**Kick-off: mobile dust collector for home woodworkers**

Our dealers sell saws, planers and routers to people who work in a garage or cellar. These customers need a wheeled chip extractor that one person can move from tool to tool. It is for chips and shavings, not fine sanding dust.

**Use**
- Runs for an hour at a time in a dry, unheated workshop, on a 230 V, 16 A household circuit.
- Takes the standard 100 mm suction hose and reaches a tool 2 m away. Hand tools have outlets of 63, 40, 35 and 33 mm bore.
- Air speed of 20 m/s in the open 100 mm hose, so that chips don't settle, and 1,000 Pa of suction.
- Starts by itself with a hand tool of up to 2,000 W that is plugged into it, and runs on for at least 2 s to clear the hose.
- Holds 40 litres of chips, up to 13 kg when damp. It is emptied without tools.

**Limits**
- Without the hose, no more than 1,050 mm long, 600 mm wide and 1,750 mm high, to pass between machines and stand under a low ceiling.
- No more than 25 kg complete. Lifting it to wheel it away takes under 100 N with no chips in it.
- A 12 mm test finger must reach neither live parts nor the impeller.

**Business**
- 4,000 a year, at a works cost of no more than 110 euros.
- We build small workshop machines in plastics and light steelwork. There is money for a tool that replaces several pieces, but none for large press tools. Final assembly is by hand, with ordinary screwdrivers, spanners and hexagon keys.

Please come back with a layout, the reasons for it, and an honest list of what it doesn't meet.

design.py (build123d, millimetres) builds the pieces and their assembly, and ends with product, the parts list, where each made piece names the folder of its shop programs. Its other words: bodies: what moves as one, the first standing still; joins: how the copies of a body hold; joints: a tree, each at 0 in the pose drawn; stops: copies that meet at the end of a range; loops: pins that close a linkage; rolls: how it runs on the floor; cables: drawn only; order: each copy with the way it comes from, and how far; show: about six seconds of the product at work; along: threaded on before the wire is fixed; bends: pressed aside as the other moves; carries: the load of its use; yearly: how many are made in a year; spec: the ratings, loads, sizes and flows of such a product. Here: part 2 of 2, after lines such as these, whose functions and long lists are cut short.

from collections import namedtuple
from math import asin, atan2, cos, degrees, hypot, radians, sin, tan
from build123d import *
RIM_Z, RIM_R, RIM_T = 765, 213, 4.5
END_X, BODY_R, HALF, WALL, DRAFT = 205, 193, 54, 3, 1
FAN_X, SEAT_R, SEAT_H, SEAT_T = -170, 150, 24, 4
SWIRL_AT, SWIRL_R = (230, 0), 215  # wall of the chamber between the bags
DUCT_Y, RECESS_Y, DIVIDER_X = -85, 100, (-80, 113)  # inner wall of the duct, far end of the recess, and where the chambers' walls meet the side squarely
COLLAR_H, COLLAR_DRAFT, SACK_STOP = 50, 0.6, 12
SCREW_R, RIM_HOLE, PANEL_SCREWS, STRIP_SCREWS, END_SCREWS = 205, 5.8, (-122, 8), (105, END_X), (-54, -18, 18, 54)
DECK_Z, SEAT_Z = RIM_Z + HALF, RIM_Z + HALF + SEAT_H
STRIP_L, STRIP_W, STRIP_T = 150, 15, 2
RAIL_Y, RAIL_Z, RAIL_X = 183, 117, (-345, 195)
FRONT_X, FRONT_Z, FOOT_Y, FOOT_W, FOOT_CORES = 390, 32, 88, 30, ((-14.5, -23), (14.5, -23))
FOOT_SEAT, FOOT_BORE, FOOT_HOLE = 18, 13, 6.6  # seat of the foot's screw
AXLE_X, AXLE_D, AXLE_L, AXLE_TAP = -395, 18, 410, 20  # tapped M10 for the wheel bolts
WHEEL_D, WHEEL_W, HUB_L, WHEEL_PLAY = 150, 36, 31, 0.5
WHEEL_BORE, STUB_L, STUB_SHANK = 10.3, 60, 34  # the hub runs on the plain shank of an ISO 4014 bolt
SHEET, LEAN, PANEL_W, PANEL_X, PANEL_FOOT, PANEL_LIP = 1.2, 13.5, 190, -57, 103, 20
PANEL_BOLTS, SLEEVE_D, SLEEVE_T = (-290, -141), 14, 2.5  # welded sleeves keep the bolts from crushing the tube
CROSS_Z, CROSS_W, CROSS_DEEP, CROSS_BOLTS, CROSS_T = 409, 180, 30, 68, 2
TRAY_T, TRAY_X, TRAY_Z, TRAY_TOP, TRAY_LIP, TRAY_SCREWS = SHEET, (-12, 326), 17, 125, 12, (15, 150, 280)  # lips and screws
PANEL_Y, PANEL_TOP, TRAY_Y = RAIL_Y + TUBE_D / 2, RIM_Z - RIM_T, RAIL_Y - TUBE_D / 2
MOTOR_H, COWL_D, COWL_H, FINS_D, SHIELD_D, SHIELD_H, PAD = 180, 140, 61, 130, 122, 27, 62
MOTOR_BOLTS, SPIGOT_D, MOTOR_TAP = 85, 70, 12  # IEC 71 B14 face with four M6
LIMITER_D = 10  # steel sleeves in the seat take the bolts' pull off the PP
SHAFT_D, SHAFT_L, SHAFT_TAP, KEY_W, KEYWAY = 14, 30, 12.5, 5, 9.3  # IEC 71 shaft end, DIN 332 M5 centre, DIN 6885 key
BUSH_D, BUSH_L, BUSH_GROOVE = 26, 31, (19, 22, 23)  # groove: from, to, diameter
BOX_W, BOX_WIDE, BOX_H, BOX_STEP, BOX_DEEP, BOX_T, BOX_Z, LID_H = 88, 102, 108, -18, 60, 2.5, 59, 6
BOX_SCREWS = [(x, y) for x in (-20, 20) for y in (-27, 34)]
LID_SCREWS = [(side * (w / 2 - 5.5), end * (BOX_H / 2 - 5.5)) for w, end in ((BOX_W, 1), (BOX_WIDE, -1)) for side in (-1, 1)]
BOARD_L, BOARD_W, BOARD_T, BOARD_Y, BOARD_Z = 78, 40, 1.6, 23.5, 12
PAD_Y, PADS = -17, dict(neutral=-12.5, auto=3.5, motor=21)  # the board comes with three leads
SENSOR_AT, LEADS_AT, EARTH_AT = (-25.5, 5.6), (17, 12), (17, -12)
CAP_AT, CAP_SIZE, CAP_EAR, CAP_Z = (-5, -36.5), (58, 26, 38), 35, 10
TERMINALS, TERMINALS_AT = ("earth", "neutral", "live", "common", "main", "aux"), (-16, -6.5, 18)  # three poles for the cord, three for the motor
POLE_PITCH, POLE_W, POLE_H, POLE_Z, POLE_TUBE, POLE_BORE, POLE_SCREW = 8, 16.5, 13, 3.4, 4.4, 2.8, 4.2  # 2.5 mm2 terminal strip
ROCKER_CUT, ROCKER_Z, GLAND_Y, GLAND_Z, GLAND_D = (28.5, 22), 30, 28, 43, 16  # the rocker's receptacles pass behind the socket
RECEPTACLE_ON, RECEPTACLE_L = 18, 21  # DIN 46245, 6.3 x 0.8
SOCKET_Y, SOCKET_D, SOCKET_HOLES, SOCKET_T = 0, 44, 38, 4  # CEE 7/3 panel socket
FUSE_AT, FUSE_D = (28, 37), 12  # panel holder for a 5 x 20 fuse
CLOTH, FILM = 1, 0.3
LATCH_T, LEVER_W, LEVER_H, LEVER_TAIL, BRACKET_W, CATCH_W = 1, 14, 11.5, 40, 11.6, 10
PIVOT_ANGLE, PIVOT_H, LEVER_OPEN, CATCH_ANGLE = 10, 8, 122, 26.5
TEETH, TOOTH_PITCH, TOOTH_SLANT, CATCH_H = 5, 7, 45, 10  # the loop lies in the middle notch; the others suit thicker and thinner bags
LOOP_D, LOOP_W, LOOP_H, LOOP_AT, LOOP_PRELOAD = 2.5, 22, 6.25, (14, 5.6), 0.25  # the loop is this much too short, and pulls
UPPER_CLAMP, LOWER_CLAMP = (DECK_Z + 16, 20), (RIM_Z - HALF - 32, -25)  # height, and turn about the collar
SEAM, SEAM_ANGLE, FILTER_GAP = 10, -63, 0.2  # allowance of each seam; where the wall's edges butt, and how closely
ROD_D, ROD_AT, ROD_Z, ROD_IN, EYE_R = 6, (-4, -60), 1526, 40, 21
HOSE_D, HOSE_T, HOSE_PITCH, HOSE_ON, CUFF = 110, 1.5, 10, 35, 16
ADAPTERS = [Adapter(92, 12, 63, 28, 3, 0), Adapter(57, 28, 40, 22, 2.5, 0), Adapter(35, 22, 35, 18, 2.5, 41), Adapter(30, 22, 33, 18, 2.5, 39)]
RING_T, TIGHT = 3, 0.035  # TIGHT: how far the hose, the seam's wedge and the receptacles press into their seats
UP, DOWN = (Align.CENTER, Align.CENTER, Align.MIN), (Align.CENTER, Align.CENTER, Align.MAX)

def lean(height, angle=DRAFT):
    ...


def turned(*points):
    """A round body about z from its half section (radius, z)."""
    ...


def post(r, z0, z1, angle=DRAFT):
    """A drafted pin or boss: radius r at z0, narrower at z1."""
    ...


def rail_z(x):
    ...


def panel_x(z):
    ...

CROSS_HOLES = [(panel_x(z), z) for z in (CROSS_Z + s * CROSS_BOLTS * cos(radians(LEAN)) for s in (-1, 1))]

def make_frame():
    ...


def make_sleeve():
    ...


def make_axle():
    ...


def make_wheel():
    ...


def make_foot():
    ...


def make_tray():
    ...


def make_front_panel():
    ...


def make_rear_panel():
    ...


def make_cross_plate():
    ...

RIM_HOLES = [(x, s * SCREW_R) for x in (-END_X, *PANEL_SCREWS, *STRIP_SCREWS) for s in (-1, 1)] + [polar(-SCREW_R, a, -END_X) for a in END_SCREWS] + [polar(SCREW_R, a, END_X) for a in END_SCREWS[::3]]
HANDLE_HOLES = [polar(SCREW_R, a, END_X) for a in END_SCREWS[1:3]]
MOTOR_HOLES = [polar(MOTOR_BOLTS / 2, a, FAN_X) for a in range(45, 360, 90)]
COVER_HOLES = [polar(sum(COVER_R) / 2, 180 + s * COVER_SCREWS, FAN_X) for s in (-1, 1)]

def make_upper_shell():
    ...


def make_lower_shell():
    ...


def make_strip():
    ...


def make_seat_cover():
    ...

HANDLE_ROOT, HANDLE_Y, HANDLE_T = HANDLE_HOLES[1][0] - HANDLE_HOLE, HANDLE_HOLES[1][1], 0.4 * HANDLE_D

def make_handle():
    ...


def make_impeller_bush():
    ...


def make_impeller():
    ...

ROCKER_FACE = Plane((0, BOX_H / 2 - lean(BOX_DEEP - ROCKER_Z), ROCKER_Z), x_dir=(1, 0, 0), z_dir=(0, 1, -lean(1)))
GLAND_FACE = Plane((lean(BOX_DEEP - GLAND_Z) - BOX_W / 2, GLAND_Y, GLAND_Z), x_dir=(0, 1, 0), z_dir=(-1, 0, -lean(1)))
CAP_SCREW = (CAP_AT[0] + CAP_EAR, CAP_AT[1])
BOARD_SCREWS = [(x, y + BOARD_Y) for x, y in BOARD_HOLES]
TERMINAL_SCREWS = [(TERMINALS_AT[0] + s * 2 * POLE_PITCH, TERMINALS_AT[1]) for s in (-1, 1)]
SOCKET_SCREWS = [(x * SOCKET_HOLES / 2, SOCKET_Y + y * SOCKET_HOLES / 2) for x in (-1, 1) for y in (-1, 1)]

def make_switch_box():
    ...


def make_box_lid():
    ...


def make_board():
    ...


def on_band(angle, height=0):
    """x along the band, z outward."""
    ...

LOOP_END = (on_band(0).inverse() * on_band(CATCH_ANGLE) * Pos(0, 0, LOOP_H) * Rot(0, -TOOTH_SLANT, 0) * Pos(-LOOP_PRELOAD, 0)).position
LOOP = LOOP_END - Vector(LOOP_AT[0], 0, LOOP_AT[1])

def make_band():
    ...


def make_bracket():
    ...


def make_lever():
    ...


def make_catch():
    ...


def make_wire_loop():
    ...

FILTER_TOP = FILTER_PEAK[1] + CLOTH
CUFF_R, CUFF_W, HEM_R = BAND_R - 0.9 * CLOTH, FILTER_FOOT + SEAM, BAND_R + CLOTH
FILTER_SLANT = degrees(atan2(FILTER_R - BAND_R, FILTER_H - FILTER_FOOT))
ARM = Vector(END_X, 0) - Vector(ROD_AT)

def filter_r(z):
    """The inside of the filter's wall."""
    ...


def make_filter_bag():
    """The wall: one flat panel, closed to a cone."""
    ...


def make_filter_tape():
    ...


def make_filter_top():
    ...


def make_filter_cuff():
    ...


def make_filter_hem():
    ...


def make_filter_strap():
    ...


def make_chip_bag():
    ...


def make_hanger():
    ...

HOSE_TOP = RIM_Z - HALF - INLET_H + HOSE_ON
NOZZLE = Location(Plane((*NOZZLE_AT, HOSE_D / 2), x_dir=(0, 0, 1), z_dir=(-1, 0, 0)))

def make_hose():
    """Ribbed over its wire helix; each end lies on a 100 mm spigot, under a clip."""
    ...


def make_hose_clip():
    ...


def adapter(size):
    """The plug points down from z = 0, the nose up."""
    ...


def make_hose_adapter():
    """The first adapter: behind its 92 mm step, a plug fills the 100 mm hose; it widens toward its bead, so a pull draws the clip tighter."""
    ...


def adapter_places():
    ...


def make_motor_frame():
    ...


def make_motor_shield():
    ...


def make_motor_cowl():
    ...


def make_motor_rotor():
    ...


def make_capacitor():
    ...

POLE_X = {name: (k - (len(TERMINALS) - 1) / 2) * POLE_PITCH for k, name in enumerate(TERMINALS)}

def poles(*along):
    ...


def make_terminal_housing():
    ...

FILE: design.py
def make_terminal_clamps():
    with BuildPart() as clamps:  # a brass tube and two screws for each pole
        with Locations(poles(-POLE_SCREW, POLE_SCREW)):
            add([post(1.25, POLE_Z, 10, 0), post(2, 10, POLE_H - 1.5, 0)])
        with Locations(poles()), Locations(Pos(0, 0, POLE_Z) * Rot(90, 0, 0)):
            Cylinder(POLE_TUBE / 2, POLE_W - 4)
            Cylinder(POLE_BORE / 2, POLE_W, mode=Mode.SUBTRACT)
    return clamps.part


def make_receptacle():
    with BuildPart() as receptacle:
        Box(4, 8, 11, align=DOWN)
        add(post(2, -11, -RECEPTACLE_L, 0))
        Box(0.8 - TIGHT, 6.3, 8.5, align=DOWN, mode=Mode.SUBTRACT)
    return receptacle.part

ROCKER_TABS = {(pole, way): (x, y, -RECEPTACLE_ON) for pole, y in (("L", -5.5), ("N", 5.5)) for way, x in (("on", -10), ("in", 0), ("auto", 10))}


def make_switch_body():
    length, width = ROCKER_CUT
    with BuildPart() as body:
        Box(31, 25, 2.2, align=UP)
        fillet(body.edges().filter_by(Axis.Z), 1)
        Box(length - 0.3, width - 0.3, 17, align=DOWN)
        with BuildSketch(Plane.XZ):  # snap wedges
            Polygon((length / 2 - 0.2, -BOX_T), (length / 2 + 0.5, -BOX_T - 0.05), (length / 2 - 0.2, -11), align=None)
            mirror(about=Plane.YZ)
        extrude(amount=5, both=True)
        with Locations((0, 0, -6)):
            Box(length - 2.3, width - 1.7, 10, align=UP, mode=Mode.SUBTRACT)
        with Locations(Plane.XZ.shift_origin((0, 0, 1.1))):
            Cylinder(0.65, width - 0.8, mode=Mode.SUBTRACT)
        with Locations(*[(x, y, -17) for x, y, _ in ROCKER_TABS.values()]):
            Box(0.8, 6.3, 9, align=DOWN)
    return body.part


def make_rocker():
    with BuildPart() as rocker:
        with BuildSketch(Plane.XZ):
            Circle(ROCKER_CUT[0] / 2 - 1.3)
            Polygon((0, 2.5), (13, 4.5), (13, -2), (-13, -2), (-13, 4.5), align=None, mode=Mode.INTERSECT)
        extrude(amount=ROCKER_CUT[1] / 2 - 1, both=True)
        Cylinder(0.6, ROCKER_CUT[1] - 0.9, rotation=(90, 0, 0))
    return rocker.part


SOCKET_TERMINALS, FLAP_AT = dict(L=(-9.5, 0, -28), N=(9.5, 0, -28), PE=(0, -12, -28)), (0, 27, 10)


def make_socket():
    with BuildPart() as socket:
        with BuildSketch():
            RectangleRounded(50, 50, 4)
            with GridLocations(SOCKET_HOLES, SOCKET_HOLES, 2, 2):
                Circle(2, mode=Mode.SUBTRACT)
        extrude(amount=SOCKET_T)
        add(post(SOCKET_D / 2, 9, -24, 0))
        with Locations(*SOCKET_TERMINALS.values()):
            Box(6, 6, 4, align=UP)
        with Locations((0, FLAP_AT[1] - 1, 0)), GridLocations(20, 0, 2, 1):  # the flap's hinge
            Box(4, 7, 13, align=UP)
        with Locations(FLAP_AT):
            Cylinder(1, 20, rotation=(0, 90, 0))
        add(post(19.5, 9, -8.5, 0), mode=Mode.SUBTRACT)  # recess 39 x 17.5
        with GridLocations(19, 0, 2, 1):
            add(post(2.6, -8.5, -22, 0), mode=Mode.SUBTRACT)
    return socket.part


def make_socket_flap():
    with BuildPart() as flap:
        with BuildSketch(Plane.XY.offset(9)):
            Circle(SOCKET_D / 2 + 0.3)
            Rectangle(15.6, FLAP_AT[1], align=(Align.CENTER, Align.MIN))
        extrude(amount=2)
        with Locations(FLAP_AT):
            Cylinder(2.6, 15.6, rotation=(0, 90, 0))
            Cylinder(1.05, 20, rotation=(0, 90, 0), mode=Mode.SUBTRACT)
    return flap.part


FUSE_TABS = dict(line=(0, 0, -28), load=(-5.4, 0, -22))


def make_fuse_holder():
    with BuildPart() as holder:
        add(turned((0, 10), (6, 10), (6.5, 3), (7.5, 3), (7.5, 0), (FUSE_D / 2, 0), (FUSE_D / 2, -9), (4.5, -9), (4.5, -22), (0, -22)))
        with Locations(FUSE_TABS["line"]):
            Box(3, 0.6, 7, align=UP)
        with Locations(FUSE_TABS["load"]):
            Box(0.6, 3, 7, align=UP)
            with Locations((1.4, 0, 6.7)):
                Box(3, 3, 0.6)
    return holder.part


def make_plug():
    with BuildPart() as plug:
        add(turned((0, 0), (18.4, 0), (18.4, 17.5), (19.75, 17.5), (19.75, 21.5), (9, 38), (5.2, 62), (0, 62)))
        with GridLocations(19, 0, 2, 1):
            Cylinder(2.4, 19, align=DOWN)
    return plug.part


def make_earth_ring():
    with BuildPart() as ring:
        with BuildSketch():
            Circle(4.25)
            Rectangle(9, 3.4, align=(Align.MIN, Align.CENTER))
            Circle(2.15, mode=Mode.SUBTRACT)
        extrude(amount=0.8)
        with Locations((12, 0, 2.45)):
            Cylinder(2.45, 10, rotation=(0, 90, 0))
        with Locations((7, 0, 0)):
            Box(3, 3.4, 2, align=UP)
    return ring.part


# Standard parts, on the faces that bear
def washer(bore, d, t):
    return turned((bore / 2, 0), (d / 2, 0), (d / 2, t), (bore / 2, t))


def nut(d, flats, height, flange=0, insert=0):
    with BuildPart() as body:
        with BuildSketch():
            RegularPolygon(flats / 2, 6, major_radius=False)
        extrude(amount=height)
        if flange:
            add(turned((0, 0), (flange / 2, 0), (flange / 2, 1.2), (flats / 2, 2.3), (0, 2.3)))
        if insert:
            add(post(0.47 * flats, height, height + insert, 20))
        Hole(d / 2)
    return body.part


def shank(d, length, point=0.6):
    return turned((0, 0), (d / 2, 0), (d / 2, point - length), (d / 2 - min(point, 0.4 * d), -length), (0, -length))


def hex_bolt(d, length, flats, height):
    with BuildPart() as bolt:
        with BuildSketch():
            RegularPolygon(flats / 2, 6, major_radius=False)
        extrude(amount=height)
        add(shank(d, length))
    return bolt.part


def screw(d, length, head, height, key=0, tapping=False):
    """A pan head with a cross recess, or a button head with a hexagon socket."""
    with BuildPart() as body:
        Cylinder(head / 2, height, align=UP)
        fillet(body.edges().group_by(Axis.Z)[-1], height * (0.85 if key else 0.55))
        add(shank(d, length, 0.8 * d if tapping else 0.6))
        with BuildSketch(Plane.XY.offset(height)):
            if key:
                RegularPolygon(key / 2, 6, major_radius=False)
            else:
                Rectangle(head / 2, d / 5)
                Rectangle(d / 5, head / 2)
        extrude(amount=-0.6 * height, mode=Mode.SUBTRACT)
    return body.part


def make_gland():
    with BuildPart() as gland:
        add(nut(GLAND_D, 19, 3.5))
        add(turned((4.2, -8), (8, -8), (8, 5.5), (10.6, 5.5), (10.6, 19), (7.6, 25), (4.2, 25)))
    return gland.part


def make_rivet():
    return turned((0, 1.8), (1.5, 1.4), (2.6, 0), (1.5, 0), (1.5, -LEVER_W - 0.2), (2.6, -LEVER_W - 0.2), (1.5, -LEVER_W - 1.6), (0, -LEVER_W - 2))


# Places
def facing(x, y, z, way):
    return Location(Plane((x, y, z), z_dir=way))


SIDES = (-1, 1)
BOX_ON_MOTOR = Location(Plane((-PAD, 0, BOX_Z), x_dir=(0, -1, 0), z_dir=(-1, 0, 0)))
MOTOR = Pos(FAN_X, 0, SEAT_Z)
BOX = MOTOR * BOX_ON_MOTOR
LID, SWITCH, GLAND = BOX * Pos(0, 0, BOX_DEEP), BOX * Location(ROCKER_FACE), BOX * Location(GLAND_FACE)
SOCKET, BOARD = LID * Pos(0, SOCKET_Y, LID_H), BOX * Pos(0, BOARD_Y, BOARD_Z)
FILTER = Pos(END_X, 0, DECK_Z) * Rot(0, 0, SEAM_ANGLE)
CLAMPS = [Pos(END_X, 0, z) * Rot(0, 0, turn) for z, turn in (UPPER_CLAMP, LOWER_CLAMP)]
LOOPS = [clamp * on_band(0) * Pos(LOOP_AT[0], 0, LOOP_AT[1]) * Rot(0, -degrees(atan2(LOOP.Z, LOOP.X)), 0) for clamp in CLAMPS]
ARM_TURN, FLIP = Rot(0, 0, degrees(atan2(ARM.Y, ARM.X))), Rot(180, 0, 0)
AXLE_ENDS = [facing(AXLE_X, s * AXLE_L / 2, WHEEL_D / 2, (0, s, 0)) for s in SIDES]
WHEEL_OUT = 2.2 + 8.4 + 2 + WHEEL_PLAY / 2  # spring washer, nut and washer
BOLT_OUT = WHEEL_OUT + HUB_L + WHEEL_PLAY / 2 + 2
PLUG = facing(-560, 330, 19.75, (1, -0.2, 0))

# The longer rim screws, and how thick the piece is that each holds under the rim
UNDER_RIM = {(x, s * SCREW_R): SHEET for x in PANEL_SCREWS for s in SIDES} | {(x, -SCREW_R): STRIP_T for x in STRIP_SCREWS} | dict.fromkeys(HANDLE_HOLES, HANDLE_T)
SEAM_HOLES = [at for at in RIM_HOLES if at not in UNDER_RIM]


def point(place, *at):
    return tuple((place * Pos(*at)).position)


def way(place, *along):
    return tuple((place * Pos(*along)).position - place.position)


if __name__ == "__main__":
    rim_screw, rim_nut, flange_nut = screw(5, 16, 9.5, 3.7), nut(5, 8, 4.7, insert=1.5), nut(8, 13, 8, 17.9)
    long_screw, small_screw, lid_screw, wheel_washer = screw(5, 20, 9.5, 3.7), screw(4, 8, 8, 3.1), screw(3.5, 13, 6.6, 2.9, tapping=True), washer(10.5, 20, 2)
    wheel, foot, band, bracket, lever, catch, wire_loop = make_wheel(), make_foot(), make_band(), make_bracket(), make_lever(), make_catch(), make_wire_loop()
    cross = Plane((panel_x(CROSS_Z), 0, CROSS_Z), x_dir=(0, -1, 0), z_dir=(-1, 0, lean(1, LEAN))).offset(-CROSS_DEEP / 2)
    adapters = [place * piece for place, piece in zip(adapter_places(), [make_hose_adapter(), *map(adapter, ADAPTERS[1:])])]
    hose_clip, receptacle = make_hose_clip(), make_receptacle()
    assembly = Compound(children=[
        Location() * make_frame(),  # Frame-1

        *[facing(x, s * RAIL_Y, RAIL_Z, (0, 1, 0)) * make_sleeve() for s in SIDES for x in PANEL_BOLTS],  # Sleeve
        facing(AXLE_X, 0, WHEEL_D / 2, (0, 1, 0)) * make_axle(),  # Axle-1
        *[end * Pos(0, 0, WHEEL_OUT) * wheel for end in AXLE_ENDS],  # Wheel
        *[end * Pos(0, 0, BOLT_OUT) * hex_bolt(10, STUB_L, 16, 6.4) for end in AXLE_ENDS],  # Wheel bolt
        *[end * Pos(0, 0, z) * wheel_washer for end in AXLE_ENDS for z in (BOLT_OUT - 2, 2.2 + 8.4)],  # Wheel washer
        *[end * Pos(0, 0, 2.2) * nut(10, 16, 8.4) for end in AXLE_ENDS],  # Wheel nut
        *[end * washer(10.2, 18.1, 2.2) for end in AXLE_ENDS],  # Spring washer
        *[Pos(FRONT_X, s * FOOT_Y, FRONT_Z) * Rot(90, 0, 0) * foot for s in SIDES],  # Foot
        *[Pos(FRONT_X, s * FOOT_Y, FRONT_Z - FOOT_SEAT) * FLIP * washer(6.4, 12, 1.6) for s in SIDES],  # Foot washer
        *[Pos(FRONT_X, s * FOOT_Y, FRONT_Z - FOOT_SEAT - 1.6) * FLIP * screw(6.3, 16, 12, 5.2, tapping=True) for s in SIDES],  # Foot screw
        Pos(0, 0, TRAY_Z) * make_tray(),  # Tray-1
        *[facing(x, s * (TRAY_Y - TRAY_T), rail_z(x), (0, -s, 0)) * screw(4.8, 9.5, 9.1, 4, tapping=True) for s in SIDES for x in TRAY_SCREWS],  # Tray screw
        Location(Plane.XZ.offset(PANEL_Y)) * make_front_panel(),  # Front panel-1
        Location(Plane.XZ.offset(-PANEL_Y - SHEET)) * make_rear_panel(),  # Rear panel-1
        Location(cross) * make_cross_plate(),  # Cross plate-1
        *[facing(x, s * (PANEL_Y + SHEET), RAIL_Z, (0, s, 0)) * screw(8, 35, 14, 4.4, key=5) for s in SIDES for x in PANEL_BOLTS],  # Panel bolt
        *[facing(x, s * (PANEL_Y + SHEET), z, (0, s, 0)) * screw(8, 12, 14, 4.4, key=5) for s in SIDES for x, z in CROSS_HOLES],  # Cross bolt
        *[facing(x, s * TRAY_Y, RAIL_Z, (0, -s, 0)) * flange_nut for s in SIDES for x in PANEL_BOLTS],  # Flange nut
        *[facing(x, s * (PANEL_Y - CROSS_T), z, (0, -s, 0)) * flange_nut for s in SIDES for x, z in CROSS_HOLES],  # Flange nut
        Pos(0, 0, RIM_Z) * make_lower_shell(),  # Lower shell-1
        Pos(0, 0, RIM_Z) * make_upper_shell(),  # Upper shell-1
        Pos(sum(STRIP_SCREWS) / 2, -SCREW_R, PANEL_TOP - STRIP_T) * make_strip(),  # Rim strip-1
        Pos(0, 0, SEAT_Z) * make_seat_cover(),  # Seat cover-1
        *[Pos(*at, SEAT_Z + SHEET) * screw(3.5, 9.5, 6.6, 2.9, tapping=True) for at in COVER_HOLES],  # Cover screw
        Pos(0, 0, PANEL_TOP - HANDLE_T / 2) * make_handle(),  # Handle-1
        *[Pos(*at, RIM_Z + RIM_T) * rim_screw for at in SEAM_HOLES],  # Rim screw
        *[Pos(*at, RIM_Z + RIM_T) * long_screw for at in UNDER_RIM],  # Long screw
        *[Pos(*at, PANEL_TOP - UNDER_RIM.get(at, 0)) * FLIP * rim_nut for at in [*UNDER_RIM, *SEAM_HOLES]],  # Rim nut
        MOTOR * make_motor_frame(),  # Motor frame-1
        MOTOR * make_motor_shield(),  # Motor shield-1
        MOTOR * make_motor_cowl(),  # Motor cowl-1
        MOTOR * make_motor_rotor(),  # Motor rotor-1
        *[Pos(*at, SEAT_Z - SEAT_T) * washer(6.8, LIMITER_D, SEAT_T) for at in MOTOR_HOLES],  # Motor sleeve
        *[Pos(*at, SEAT_Z - SEAT_T) * FLIP * washer(6.4, 18, 1.6) for at in MOTOR_HOLES],  # Motor washer
        *[Pos(*at, SEAT_Z - SEAT_T - 1.6) * FLIP * hex_bolt(6, 16, 10, 4) for at in MOTOR_HOLES],  # Motor bolt
        MOTOR * make_impeller_bush(),  # Impeller bush-1
        MOTOR * make_impeller(),  # Impeller-1
        MOTOR * Pos(0, 0, -BUSH_L) * FLIP * washer(5.3, 20, 3),  # Impeller washer-1
        MOTOR * Pos(0, 0, -BUSH_L - 3) * FLIP * washer(5.1, 9.2, 1.2),  # Lock washer-1
        MOTOR * Pos(0, 0, -BUSH_L - 3 - 1.2) * FLIP * hex_bolt(5, 16, 8, 3.5),  # Impeller screw-1
        BOX * make_switch_box(),  # Switch box-1
        LID * make_box_lid(),  # Box lid-1
        BOARD * make_board(),  # Board-1
        *[BOX * Pos(*at, BOX_T) * small_screw for at in BOX_SCREWS],  # Box screw
        BOX * Pos(*EARTH_AT) * Rot(0, 0, 90) * make_earth_ring(),  # Earth ring-1
        BOX * Pos(*EARTH_AT, 0.8) * washer(4.1, 7.6, 0.9),  # Earth washer-1
        BOX * Pos(*EARTH_AT, 0.8 + 0.9) * small_screw,  # Earth screw-1
        *[BOX * Pos(*at, BOARD_Z + BOARD_T) * screw(2.9, 9.5, 5.5, 2.4, tapping=True) for at in BOARD_SCREWS],  # Board screw
        BOX * Pos(*TERMINALS_AT) * make_terminal_housing(),  # Terminal strip-1
        BOX * Pos(*TERMINALS_AT) * make_terminal_clamps(),  # Terminal clamps-1
        *[BOX * Pos(*at, TERMINALS_AT[2] + POLE_Z + 3) * screw(2.2, 13, 4.2, 1.8, tapping=True) for at in TERMINAL_SCREWS],  # Terminal screw
        BOX * Pos(*CAP_AT, CAP_Z) * make_capacitor(),  # Capacitor-1
        BOX * Pos(*CAP_SCREW, CAP_Z + 2.5) * screw(3.5, 9.5, 6.6, 2.9, tapping=True),  # Capacitor screw-1
        *[LID * Pos(*at, LID_H) * screw(3.5, 16, 6.6, 2.9, tapping=True) for at in LID_SCREWS],  # Lid screw
        *[LID * Pos(*at, LID_H + SOCKET_T) * lid_screw for at in SOCKET_SCREWS],  # Socket screw
        SOCKET * make_socket(),  # Socket-1
        SOCKET * make_socket_flap(),  # Socket flap-1
        LID * Pos(*FUSE_AT, LID_H) * make_fuse_holder(),  # Fuse holder-1
        LID * Pos(*FUSE_AT, LID_H - BOX_T) * FLIP * nut(FUSE_D, 14, 3),  # Fuse nut-1
        SWITCH * make_switch_body(),  # Switch-1
        SWITCH * Pos(0, 0, 1.1) * make_rocker(),  # Rocker-1
        *[SWITCH * Pos(*at) * receptacle for at in ROCKER_TABS.values()],  # Receptacle
        GLAND * make_gland(),  # Gland-1
        GLAND * Pos(0, 0, -BOX_T) * FLIP * nut(GLAND_D, 20, 5),  # Gland nut-1
        PLUG * make_plug(),  # Plug-1
        FILTER * make_filter_bag(),  # Filter bag-1
        FILTER * make_filter_top(),  # Filter top-1
        FILTER * Pos(filter_r(CUFF_W) + 0.8 * CLOTH, 0, CUFF_W) * Rot(0, FILTER_SLANT - 90, 0) * FLIP * make_filter_tape(),  # Filter tape-1
        FILTER * Pos(0, 0, CUFF_W / 2) * make_filter_cuff(),  # Filter cuff-1
        Pos(END_X, 0, DECK_Z + CUFF_W / 2) * Rot(0, 0, UPPER_CLAMP[1]) * make_filter_hem(),  # Filter hem-1
        Pos(END_X, 0, DECK_Z + FILTER_TOP) * ARM_TURN * make_filter_strap(),  # Filter strap-1
        Pos(*ROD_AT, RIM_Z + WALL) * ARM_TURN * make_hanger(),  # Hanger-1
        Pos(END_X, 0, 0) * make_chip_bag(),  # Chip bag-1
        *[clamp * band for clamp in CLAMPS],  # Clamp band
        *[clamp * on_band(PIVOT_ANGLE) * bracket for clamp in CLAMPS],  # Lever bracket
        *[clamp * on_band(CATCH_ANGLE) * catch for clamp in CLAMPS],  # Clamp catch
        *[clamp * on_band(0, LEVER_H) * lever for clamp in CLAMPS],  # Clamp lever
        *[clamp * on_band(PIVOT_ANGLE, PIVOT_H) * Pos(0, LEVER_W / 2 + 0.1) * Rot(-90, 0, 0) * make_rivet() for clamp in CLAMPS],  # Lever rivet
        *[loop * wire_loop for loop in LOOPS],  # Wire loop
        Location() * make_hose(),  # Hose-1
        Pos(FAN_X, 0, HOSE_TOP - CUFF / 2) * Rot(0, 0, 180) * hose_clip,  # Inlet clip-1
        NOZZLE * Pos(0, 0, -CUFF / 2) * Rot(0, 0, -75) * hose_clip,  # Nozzle clip-1
        adapters[0],  # Adapter A-1
        adapters[1],  # Adapter B-1
        adapters[2],  # Adapter C-1
        adapters[3],  # Adapter D-1
    ])


def made(folder, material, finish, **more):
    return dict(folder=folder, material=material, finish=finish, **more)


def bought(name, material, finish, grams, *threads, **more):
    return dict(bought=name, material=material, finish=finish, grams=grams, **({"threads": list(threads)} if threads else {}), **more)


def thread(d, pitch, start, end, male=False):
    return {"male": male, "d": d, "pitch": pitch, "from": start, "to": end}


def copies(name, *numbers):
    return [f"{name}-{n}" for n in numbers]


def put(names, source=None, travel=60, **more):
    return {"put": [names] if isinstance(names, str) else names, **({"from": source, "travel": travel} if source else {}), **more}


def wire(colour, *points, d=2.4):
    """A core inside the switch box, through points in the box's own coordinates."""
    spots = [Vector(point(BOX, *p)) for p in points]
    ways = [(b - a).normalized() for a, b in zip(spots[:1] + spots, spots[1:] + spots[-1:])]
    return {"d": d, "finish": colour + " plastic", "through": [["frame", tuple(p), tuple(w)] for p, w in zip(spots, ways)]}


GREEN, BLACK, PAINT, ZINC = "#8fd400 paint", "#2a2a2d plastic", "black paint", "zinc steel"
MOTOR_NAME = "single-phase capacitor-run induction motor 230 V 550 W 2850 rpm, IEC 71 B14 face, with thermal cut-out"
SWITCH_NAME, SOCKET_NAME = "rocker switch I-0-AUTO 31 x 25, 2-pole changeover, 16 A 250 V", "panel socket CEE 7/3 with sprung flap, 16 A 250 V"
X, Y, Z, BACK, FRONT, BELOW = (1, 0, 0), (0, 1, 0), (0, 0, 1), (-1, 0, 0), (0, -1, 0), (0, 0, -1)
CLAMP_NAMES, RECEPTACLES = list(zip((1, 2), ("upper", "lower"), CLAMPS)), copies("Receptacle", *range(1, 7))
TERMINAL_NAME, CLIP_NAME = "6-pole screw terminal strip, 8 mm pitch, 2.5 mm2, 450 V 24 A", "double-wire hose clip 100 to 112"
TAB = {name: point(Location(ROCKER_FACE), x, y, z - RECEPTACLE_L) for name, (x, y, z) in ROCKER_TABS.items()}
POLE = {name: (x, y + SOCKET_Y, z + BOX_DEEP + LID_H) for name, (x, y, z) in SOCKET_TERMINALS.items()}
FUSE = {name: point(Pos(*FUSE_AT, BOX_DEEP + LID_H), *at) for name, at in FUSE_TABS.items()}
LEAD = {name: (x, BOARD_Y + PAD_Y, BOARD_Z + BOARD_T) for name, x in PADS.items()}
CORD_END, EARTH_END = point(Location(GLAND_FACE), 0, 0, -10), (EARTH_AT[0], EARTH_AT[1] + 16, 2.5)
SENSOR = (SENSOR_AT[0], BOARD_Y + SENSOR_AT[1], BOARD_Z + BOARD_T + 10)
CAP_EDGE = CAP_AT[1] + CAP_SIZE[1] / 2


def into(pole, side, rise=6):
    """The way of a core into a pole of the terminal strip, on its upper (1) or lower (-1) side."""
    return [point(Pos(*TERMINALS_AT), POLE_X[pole], side * y, POLE_Z + z) for y, z in ((12.5, rise), (10, 0), (POLE_SCREW, 0))]


def clamp_steps(n, clamp):
    out = way(clamp * on_band(PIVOT_ANGLE), 0, 0, 1)
    return [put(f"Clamp band-{n}"), put(f"Lever bracket-{n}", out), put(f"Clamp catch-{n}", out), put(f"Clamp lever-{n}", out), put(f"Lever rivet-{n}", Z), put(f"Wire loop-{n}", notch(clamp), 30)]


def notch(clamp):
    return way(clamp * on_band(CATCH_ANGLE) * Rot(0, -TOOTH_SLANT, 0), 1, 0, 0)


product = {
    "name": "Mobile chip extractor 550 W",
    "yearly": 4000,
    "pieces": {
        "Frame": made("frame", "mild steel S235", PAINT),
        "Axle": made("axle", "mild steel S235", PAINT, threads=[thread(10, 1.5, (0, 0, s * AXLE_L / 2), (0, 0, s * (AXLE_L / 2 - AXLE_TAP))) for s in SIDES]),
        "Sleeve": made("sleeve", "mild steel S235", PAINT),
        "Wheel": made("wheel", "PP", BLACK),
        "Foot": made("foot", "rubber NR", "black rubber"),
        "Tray": made("tray", "steel DC01", GREEN),
        "Front panel": made("front_panel", "steel DC01", GREEN),
        "Rear panel": made("rear_panel", "steel DC01", GREEN),
        "Cross plate": made("cross_plate", "steel DC01", GREEN),
        "Lower shell": made("lower_shell", "PP", BLACK),
        "Upper shell": made("upper_shell", "PP", BLACK),
        "Rim strip": made("rim_strip", "steel DC01", PAINT),
        "Seat cover": made("seat_cover", "steel DC01", PAINT),
        "Handle": made("handle", "mild steel S235", PAINT),
        "Impeller bush": made("impeller_bush", "free-cutting steel 11SMnPb30", "blackened steel"),
        "Impeller": made("impeller", "PA6-GF30", BLACK),
        "Switch box": made("switch_box", "ABS V0", BLACK),
        "Box lid": made("box_lid", "ABS V0", BLACK),
        "Board": made("board", "FR4", "green"),
        "Filter bag": made("filter_bag", "fabric", "white fabric"),  # polyester cloth
        "Filter top": made("filter_top", "fabric", "white fabric"),
        "Filter tape": made("filter_tape", "fabric", "white fabric"),
        "Filter cuff": made("filter_cuff", "fabric", "white fabric"),
        "Filter hem": made("filter_hem", "fabric", "white fabric"),
        "Filter strap": made("filter_strap", "fabric", "white fabric"),
        "Hanger": made("hanger", "mild steel S235", PAINT),
        "Clamp band": made("clamp_band", "steel DC01", ZINC, flexible=True),
        "Lever bracket": made("lever_bracket", "steel DC01", ZINC),
        "Clamp catch": made("clamp_catch", "steel DC01", ZINC),
        "Clamp lever": made("clamp_lever", "steel DC01", ZINC),
        "Wire loop": made("wire_loop", "stainless spring steel 301", "stainless steel", flexible=True),
        **{f"Adapter {k}": made(f"adapter_{k.lower()}", "PP", BLACK) for k in "ABCD"},
        "Chip bag": bought("chip sack 65 l, polyethylene film", "LDPE", "clear", 190, flexible=True),
        "Hose": bought("suction hose 100 mm, 2.8 m long, soft PVC on a wire helix", "soft PVC", "#68686b plastic", 2130, flexible=True),
        "Inlet clip": bought(CLIP_NAME, "mild steel", ZINC, 40, flexible=True),
        "Nozzle clip": bought(CLIP_NAME, "mild steel", ZINC, 40, flexible=True),
        "Motor frame": bought(MOTOR_NAME, "aluminium", "aluminium", 4100, *[thread(4, 0.7, point(BOX_ON_MOTOR, *at), point(BOX_ON_MOTOR, *at, -10)) for at in (*BOX_SCREWS, EARTH_AT)]),
        "Motor shield": bought(MOTOR_NAME, "aluminium", PAINT, 350, *[thread(6, 1, (x - FAN_X, y, 0), (x - FAN_X, y, MOTOR_TAP)) for x, y in MOTOR_HOLES]),
        "Motor cowl": bought(MOTOR_NAME, "PP", BLACK, 80),
        "Motor rotor": bought(MOTOR_NAME, "steel C45", "steel", 500, thread(5, 0.8, (0, 0, -SHAFT_L), (0, 0, SHAFT_TAP - SHAFT_L))),
        "Capacitor": bought("motor run capacitor 10 uF 450 V, box type 58 x 38 x 26 with ear and leads", "ABS", "black plastic", 75),
        "Terminal strip": bought(TERMINAL_NAME, "pa6", "white plastic", 5.3),
        "Terminal clamps": bought(TERMINAL_NAME, "brass", "brass", 8.1),
        "Receptacle": bought("insulated push-on crimp terminal 6.3 x 0.8, DIN 46245", "brass, tinned", "red plastic", 0.9),
        "Switch": bought(SWITCH_NAME, "pa66", "black plastic", 12),
        "Rocker": bought(SWITCH_NAME, "pa66", "black plastic", 4),
        "Socket": bought(SOCKET_NAME, "pa66", "black plastic", 40),
        "Socket flap": bought(SOCKET_NAME, "pa66", "black plastic", 5),
        "Fuse holder": bought("panel fuse holder 5 x 20, 10 A, screw cap, with fuse T8A 250 V", "pa66", "black plastic", 6, thread(FUSE_D, 1, (0, 0, 0), (0, 0, -9), male=True)),
        "Fuse nut": bought("panel nut M12 x 1 for fuse holder", "pa66", "black plastic", 0.3, thread(FUSE_D, 1, (0, 0, 0), (0, 0, 3))),
        "Plug": bought("mains plug CEE 7/7, 16 A, moulded on 1.8 m of cord 3 x 1.5 mm2", "PVC", "black plastic", 240),
        "Gland": {"bought": "GLAND M16", "finish": "black plastic"},

        "Gland nut": bought("locknut M16 x 1.5 for cable gland", "pa6", "black plastic", 1.3, thread(GLAND_D, 1.5, (0, 0, 0), (0, 0, 5))),
        "Earth ring": bought("crimp ring terminal M4", "copper, tinned", "tin", 0.8),
        "Flange nut": bought("serrated flange nut M8, class 8, zinc plated, DIN 6923", "steel, class 8", ZINC, 7.9, thread(8, 1.25, (0, 0, 0), (0, 0, 8))),
        "Spring washer": bought("spring lock washer M10, DIN 127 B, 10.2 x 18.1 x 2.2", ZINC, ZINC, 2.6),
        "Impeller washer": bought("thick washer M5, 5.3 x 20 x 3, zinc steel", "mild steel", ZINC, 6.9),
        "Wheel bolt": bought("hexagon bolt with plain shank ISO 4014 M10 x 60, 8.8", ZINC, ZINC, 47, thread(10, 1.5, (0, 0, -STUB_SHANK), (0, 0, -STUB_L), male=True)),
        "Motor sleeve": bought("compression limiter M6, 6.8 x 10 x 4, zinc steel", "mild steel", ZINC, 1.3),
        "Motor washer": bought("large or penny washer ISO7093 M6, 18 x 1.6, zinc steel", "mild steel", ZINC, 2.8),
        "Motor bolt": bought("hexagon screw ISO 4017 M6 x 16 with a thread-locking patch", ZINC, ZINC, 5.6, thread(6, 1, (0, 0, 0), (0, 0, -16), male=True)),
        "Earth washer": bought("spring lock washer M4, DIN 127 B, 4.1 x 7.6 x 0.9", ZINC, ZINC, 0.2),
        "Box screw": bought("pan head screw M4 x 8 with a thread-locking patch", ZINC, ZINC, 1.6, thread(4, 0.7, (0, 0, 0), (0, 0, -8), male=True)),
        "Lock washer": bought("spring lock washer M5, DIN 127 B, 5.1 x 9.2 x 1.2", ZINC, ZINC, 0.4),
        **{name: {"bought": size, "finish": ZINC} for name, size in {
            "Wheel washer": "ISO7089 M10", "Wheel nut": "ISO4032 M10", "Foot washer": "ISO7089 M6", "Foot screw": "TAPPING 6.3x16",
            "Tray screw": "TAPPING 4.8x9.5", "Panel bolt": "ISO7380 M8x35", "Cross bolt": "ISO7380 M8x12", "Rim screw": "ISO7045 M5x16", "Long screw": "ISO7045 M5x20",
            "Rim nut": "ISO7040 M5", "Cover screw": "TAPPING 3.5x9.5", "Terminal screw": "TAPPING 2.2x13", "Impeller screw": "ISO4017 M5x16",
            "Earth screw": "ISO7045 M4x8", "Board screw": "TAPPING 2.9x9.5", "Capacitor screw": "TAPPING 3.5x9.5", "Lid screw": "TAPPING 3.5x16",
            "Socket screw": "TAPPING 3.5x13", "Lever rivet": "RIVET 3x14.2"}.items()},
    },
    "bodies": {
        "frame": ["Frame-1"], "near wheel": ["Wheel-1"], "far wheel": ["Wheel-2"], "rocker": ["Rocker-1"], "flap": ["Socket flap-1"],
        "fan": ["Motor rotor-1", "Impeller bush-1", "Impeller-1", "Impeller washer-1", "Lock washer-1", "Impeller screw-1"],
        **{f"{name} lever": [f"Clamp lever-{n}"] for n, name, _ in CLAMP_NAMES},
        **{f"{name} loop": [f"Wire loop-{n}"] for n, name, _ in CLAMP_NAMES},
        **{f"adapter {k}": [f"Adapter {k}-1"] for k in "BCD"},
    },
    "joins": [
        *[[name, "Frame-1", "weld"] for name in ("Axle-1", *copies("Sleeve", 1, 2, 3, 4))], ["Impeller-1", "Impeller bush-1", "overmould"], ["Switch-1", "Switch box-1", "snap"],
        ["Hanger-1", "Upper shell-1", "rests"],  # it stands in its socket, swivels, and lifts out once the filter is unhooked
        *[[name, "Switch-1", "press"] for name in RECEPTACLES],
        *[[f"Filter {part}-1", "Filter bag-1", "sew"] for part in ("top", "tape", "cuff", "hem")], ["Filter strap-1", "Filter top-1", "sew"], ["Clamp band-1", "Filter cuff-1", "clamp"], ["Clamp band-2", "Chip bag-1", "clamp"],
        ["Filter cuff-1", "Upper shell-1", "clamp"], ["Chip bag-1", "Lower shell-1", "clamp"],
        *[[f"{part}-{n}", f"Clamp band-{n}", "weld"] for n in (1, 2) for part in ("Lever bracket", "Clamp catch")],  # spot welds
        ["Inlet clip-1", "Hose-1", "clamp"], ["Nozzle clip-1", "Hose-1", "clamp"], ["Hose-1", "Lower shell-1", "clamp"], ["Hose-1", "Adapter A-1", "clamp"],
    ],
    "joints": [
        *[dict(name=name, type="hinge", on="frame", moves=name, at=point(end, 0, 0, WHEEL_OUT + HUB_L / 2), axis=Y) for name, end in zip(("near wheel", "far wheel"), AXLE_ENDS)],
        dict(name="fan", type="hinge", on="frame", moves="fan", at=point(MOTOR, 0, 0, SHIELD_H), axis=Z),
        dict(name="rocker", type="hinge", on="frame", moves="rocker", at=point(SWITCH, 0, 0, 1.1), axis=way(SWITCH, 0, 1, 0), range=[-12, 12], holds_by=["Rocker-1", "Switch-1"]),
        dict(name="flap", type="hinge", on="frame", moves="flap", at=point(SOCKET, *FLAP_AT), axis=Y, range=[0, 100], holds_by="hand"),  # its own spring shuts it
        *[dict(name=f"{name} lever", type="hinge", on="frame", moves=f"{name} lever", at=point(clamp * on_band(PIVOT_ANGLE, PIVOT_H)), axis=Z, range=[0, LEVER_OPEN]) for n, name, clamp in CLAMP_NAMES],
        *[dict(name=f"{name} loop", type="hinge", on=f"{name} lever", moves=f"{name} loop", at=point(clamp * on_band(0), LOOP_AT[0], 0, LOOP_AT[1]), axis=Z) for n, name, clamp in CLAMP_NAMES],
        *[dict(name=f"adapter {k}", type="slide", on=on, moves=f"adapter {k}", at=point(place, 0, 0, -size.plug_l / 2), axis=BACK, range=[0, size.plug_l], loose=True)
          for k, on, place, size in zip("BCD", ("frame", "adapter B", "adapter C"), adapter_places()[1:], ADAPTERS[1:])],
    ],
    "loops": [dict(between=["frame", f"{name} loop"], type="slot", at=point(clamp * on_band(0), LOOP_END), axis=Z, along=notch(clamp)) for n, name, clamp in CLAMP_NAMES],  # with the band slack, the loop can also be laid behind another tooth
    "stops": [dict(joint=f"{name} lever", at=at, between=[f"Clamp lever-{n}", f"{stop}-{n}"]) for n, name, _ in CLAMP_NAMES for at, stop in ((0, "Clamp band"), (LEVER_OPEN, "Lever bracket"))],
    "bends": [[f"Wire loop-{n}", f"Clamp catch-{n}"] for n in (1, 2)],  # as the lever passes centre the collar and the bag give more than the loop does
    "rolls": {"along": X, "wheels": [["near wheel", "Wheel-1"], ["far wheel", "Wheel-2"]]},
    "cables": [
        {"d": 8.4, "finish": "black rubber", "through": [["frame", point(PLUG, 0, 0, 62), way(PLUG, 0, 0, 1)], ["frame", (-455, 290, 90), (0.1, -0.3, 1)], ["frame", (-425, 190, 420), (0.2, 0, 1)], ["frame", (-330, 205, 790), (0.2, -0.3, 1)],
                                                         ["frame", point(GLAND, 0, 0, 25), way(GLAND, 0, 0, -1)], ["frame", point(BOX, *CORD_END), way(GLAND, 0, 0, -1)]]},
        *[wire(colour, CORD_END, (x, 16, 37), *into(pole, 1)) for colour, x, pole in (("brown", -24, "live"), ("blue", -30, "neutral"), ("green", -36, "earth"))],
        wire("brown", POLE["L"], (-15, 6, 39), (-18, 19, 35), (-17, 28, 25), SENSOR, (-36, 28, 25), (-37, 19, 31), (-28, 10, 33), *into("live", 1)),  # through the current transformer; the house's 16 A fuse guards the socket
        wire("blue", POLE["N"], (10, -7, 35), (6, -19, 34), (-22, -20, 34), *into("neutral", -1)),
        wire("green", POLE["PE"], (-7, -16, 37), (-31, -19, 37), *into("earth", -1)),
        wire("green", EARTH_END, (14, 9, 6), (3, 2, 7), (-24, -13, 8), *into("earth", -1, -6)),
        wire("brown", FUSE["line"], (29, 31, 34), (29, 10, 34), (18, -20, 31), (-14, -21, 31), *into("live", -1), d=2),
        wire("brown", FUSE["load"], (21, 28, 39), (17, 9, 35), (4, 8, 35), TAB["L", "in"], d=2),
        wire("blue", TAB["N", "in"], (-4, 10, 27), (-21, 7, 31), *into("neutral", 1), d=2),
        wire("blue", TAB["N", "on"], *into("common", 1, 2), d=2),
        wire("blue", TAB["N", "auto"], (6, 10, 29), (-7, 8, 30), *into("common", 1), d=2),
        wire("black", TAB["L", "on"], (-7, 9, 34), *into("main", 1), d=2),
        wire("red", TAB["L", "auto"], (9, 8, 31), (4, 6.5, 20), LEAD["auto"], d=2),
        wire("black", LEAD["motor"], (19, 7, 22), (8, 5, 26), *into("main", 1, 3), d=2),
        wire("blue", LEAD["neutral"], (-14, 4, 17), (-14, -4, 15), *into("common", -1, -5), d=2),
        # The main winding lies between main and common, the auxiliary winding between aux and common; the run capacitor feeds aux from main.
        *[wire(colour, (LEADS_AT[0] + x, LEADS_AT[1], -9), (LEADS_AT[0] + x, LEADS_AT[1], 5), (9 + x, -4, 10), (7 + x, -14, 11), *into(pole, -1, -6), d=2) for colour, x, pole in (("blue", -2.5, "common"), ("black", 0, "main"), ("white", 2.5, "aux"))],
        *[wire("black", (x, CAP_EDGE, CAP_Z + 29), (x, CAP_EDGE + 3, CAP_Z + 26), *into(pole, -1), d=1.8) for x, pole in ((-4, "main"), (12, "aux"))],
    ],
    "order": [
        put("Frame-1"), put(copies("Sleeve", 1, 2), FRONT), put(copies("Sleeve", 3, 4), Y), put("Axle-1", (AXLE_X - RAIL_X[0], 0, WHEEL_D / 2 - RAIL_Z)), put("Tray-1", Z, 130),
        put(copies("Tray screw", 1, 2, 3), Y, 20), put(copies("Tray screw", 4, 5, 6), FRONT, 20),
        put(copies("Foot", 1, 2), BELOW), put(copies("Foot washer", 1, 2), BELOW), put(copies("Foot screw", 1, 2), BELOW),
        *[step for n, out, inward in ((1, FRONT, Y), (2, Y, FRONT)) for step in (
            {"group": f"wheel {n}", "steps": [put(f"Wheel bolt-{n}"), *[put(name, inward, 90) for name in (f"Wheel washer-{2 * n - 1}", f"Wheel-{n}", f"Wheel washer-{2 * n}", f"Wheel nut-{n}", f"Spring washer-{n}")]]},
            put(f"@wheel {n}", out), put(("Front panel-1", "Rear panel-1")[n - 1], out), put(copies("Panel bolt", 2 * n - 1, 2 * n), out), put(copies("Flange nut", 2 * n - 1, 2 * n), inward))],
        put("Cross plate-1", (lean(1, LEAN), 0, 1), 480), put(copies("Cross bolt", 1, 2), FRONT), put(copies("Cross bolt", 3, 4), Y), put(copies("Flange nut", 5, 6), Y), put(copies("Flange nut", 7, 8), FRONT),
        {"group": "fan unit", "steps": [
            put(["Motor frame-1", "Motor shield-1", "Motor cowl-1", "Motor rotor-1"]), put("Switch box-1", BACK), put(copies("Box screw", 1, 2, 3, 4), BACK, 80),
            put("Earth ring-1", BACK, 80), put("Earth washer-1", BACK, 80), put("Earth screw-1", BACK, 80), put("Capacitor-1", BACK, 80), put("Capacitor screw-1", BACK, 80),
            put("Board-1", BACK, 80), put(copies("Board screw", 1, 2, 3, 4), BACK, 80), put(["Terminal strip-1", "Terminal clamps-1"], BACK, 80), put(copies("Terminal screw", 1, 2), BACK, 80),
            put("Gland-1", way(GLAND, 0, 0, 1)), put("Gland nut-1", way(GLAND, 0, 0, -1), 10),
            {"group": "switch", "steps": [put(["Switch-1", "Rocker-1"]), put(RECEPTACLES, way(SWITCH, 0, 0, -1), 20)]}, put("@switch", way(SWITCH, 0, 0, 1)),
            {"group": "lid", "steps": [put("Box lid-1"), put(["Socket-1", "Socket flap-1"], BACK), put(copies("Socket screw", 1, 2, 3, 4), BACK), put("Fuse holder-1", BACK), put("Fuse nut-1", X)]},
            put("@lid", BACK), put(copies("Lid screw", 1, 2, 3, 4), BACK),
            {"group": "seat", "steps": [put("Upper shell-1"), put("Seat cover-1", Z), put(copies("Cover screw", 1, 2), Z)]},
            put("@seat", BELOW), *[put(copies(name, 1, 2, 3, 4), BELOW) for name in ("Motor sleeve", "Motor washer", "Motor bolt")],
            {"group": "impeller", "steps": [put("Impeller bush-1"), put("Impeller-1", BELOW)]},
            put("@impeller", BELOW, 90), *[put(name, BELOW, 100) for name in ("Impeller washer-1", "Lock washer-1", "Impeller screw-1")],
            put("Lower shell-1", BELOW), put(["Rim strip-1", "Handle-1"], BELOW), put(copies("Rim screw", *range(1, 11)) + copies("Long screw", 5, 6, 7, 8), Z), put(copies("Rim nut", *range(5, 19)), BELOW)]},
        put("@fan unit", Z, 150), put(copies("Long screw", 1, 2, 3, 4), Z), put(copies("Rim nut", 1, 2, 3, 4), BELOW, 20), put("Plug-1", Z),
        {"group": "hose", "steps": [put("Hose-1"), put("Inlet clip-1", Z), put("Nozzle clip-1", BACK), *[put(f"Adapter {k}-1", BACK) for k in "ABCD"]]},
        put("@hose", BELOW, COLLAR_H),
        {"group": "lower clamp", "steps": clamp_steps(2, CLAMPS[1])},
        {"group": "upper clamp", "steps": clamp_steps(1, CLAMPS[0])},
        put("Chip bag-1", BELOW, COLLAR_H), put("@lower clamp", BELOW),
        {"group": "filter", "steps": [put("Filter bag-1"), put("Filter tape-1", way(FILTER, 1, 0, 0)), put("Filter top-1", Z), put("Filter strap-1", Z), put("Filter cuff-1", BELOW), put("@upper clamp", BELOW), put("Filter hem-1", BELOW)]},  # the hem is sewn first and the open band threaded through it
        put("Hanger-1", Z), put("@filter", Z),
    ],
    "show": [
        {"move": {"rocker": -12}, "seconds": 0.5}, {"move": {"fan": 2160}, "seconds": 2, "steady": True}, {"move": {"rocker": 0}, "seconds": 0.4},
        {"move": {"lower lever": 110}, "seconds": 0.8}, {"move": {"lower lever": 0}, "seconds": 0.8}, {"move": {"roll": -250}, "seconds": 1.5},
    ],
    "carries": [{"on": ["Tray-1"], "newtons": 150}],
    "spec": {"volts": 230, "watts": 550, "ip": 40, "size": [None, None, 1550], "grams": 19500,
             "flows": [{"of": "air", "bar": 0.012, "in": point(adapter_places()[-1], 0, 0, -10), "out": (SWIRL_AT[0] - SWIRL_R, (DUCT_Y - BODY_R) / 2, RIM_Z + HALF / 2), "bore": 22}]},
}
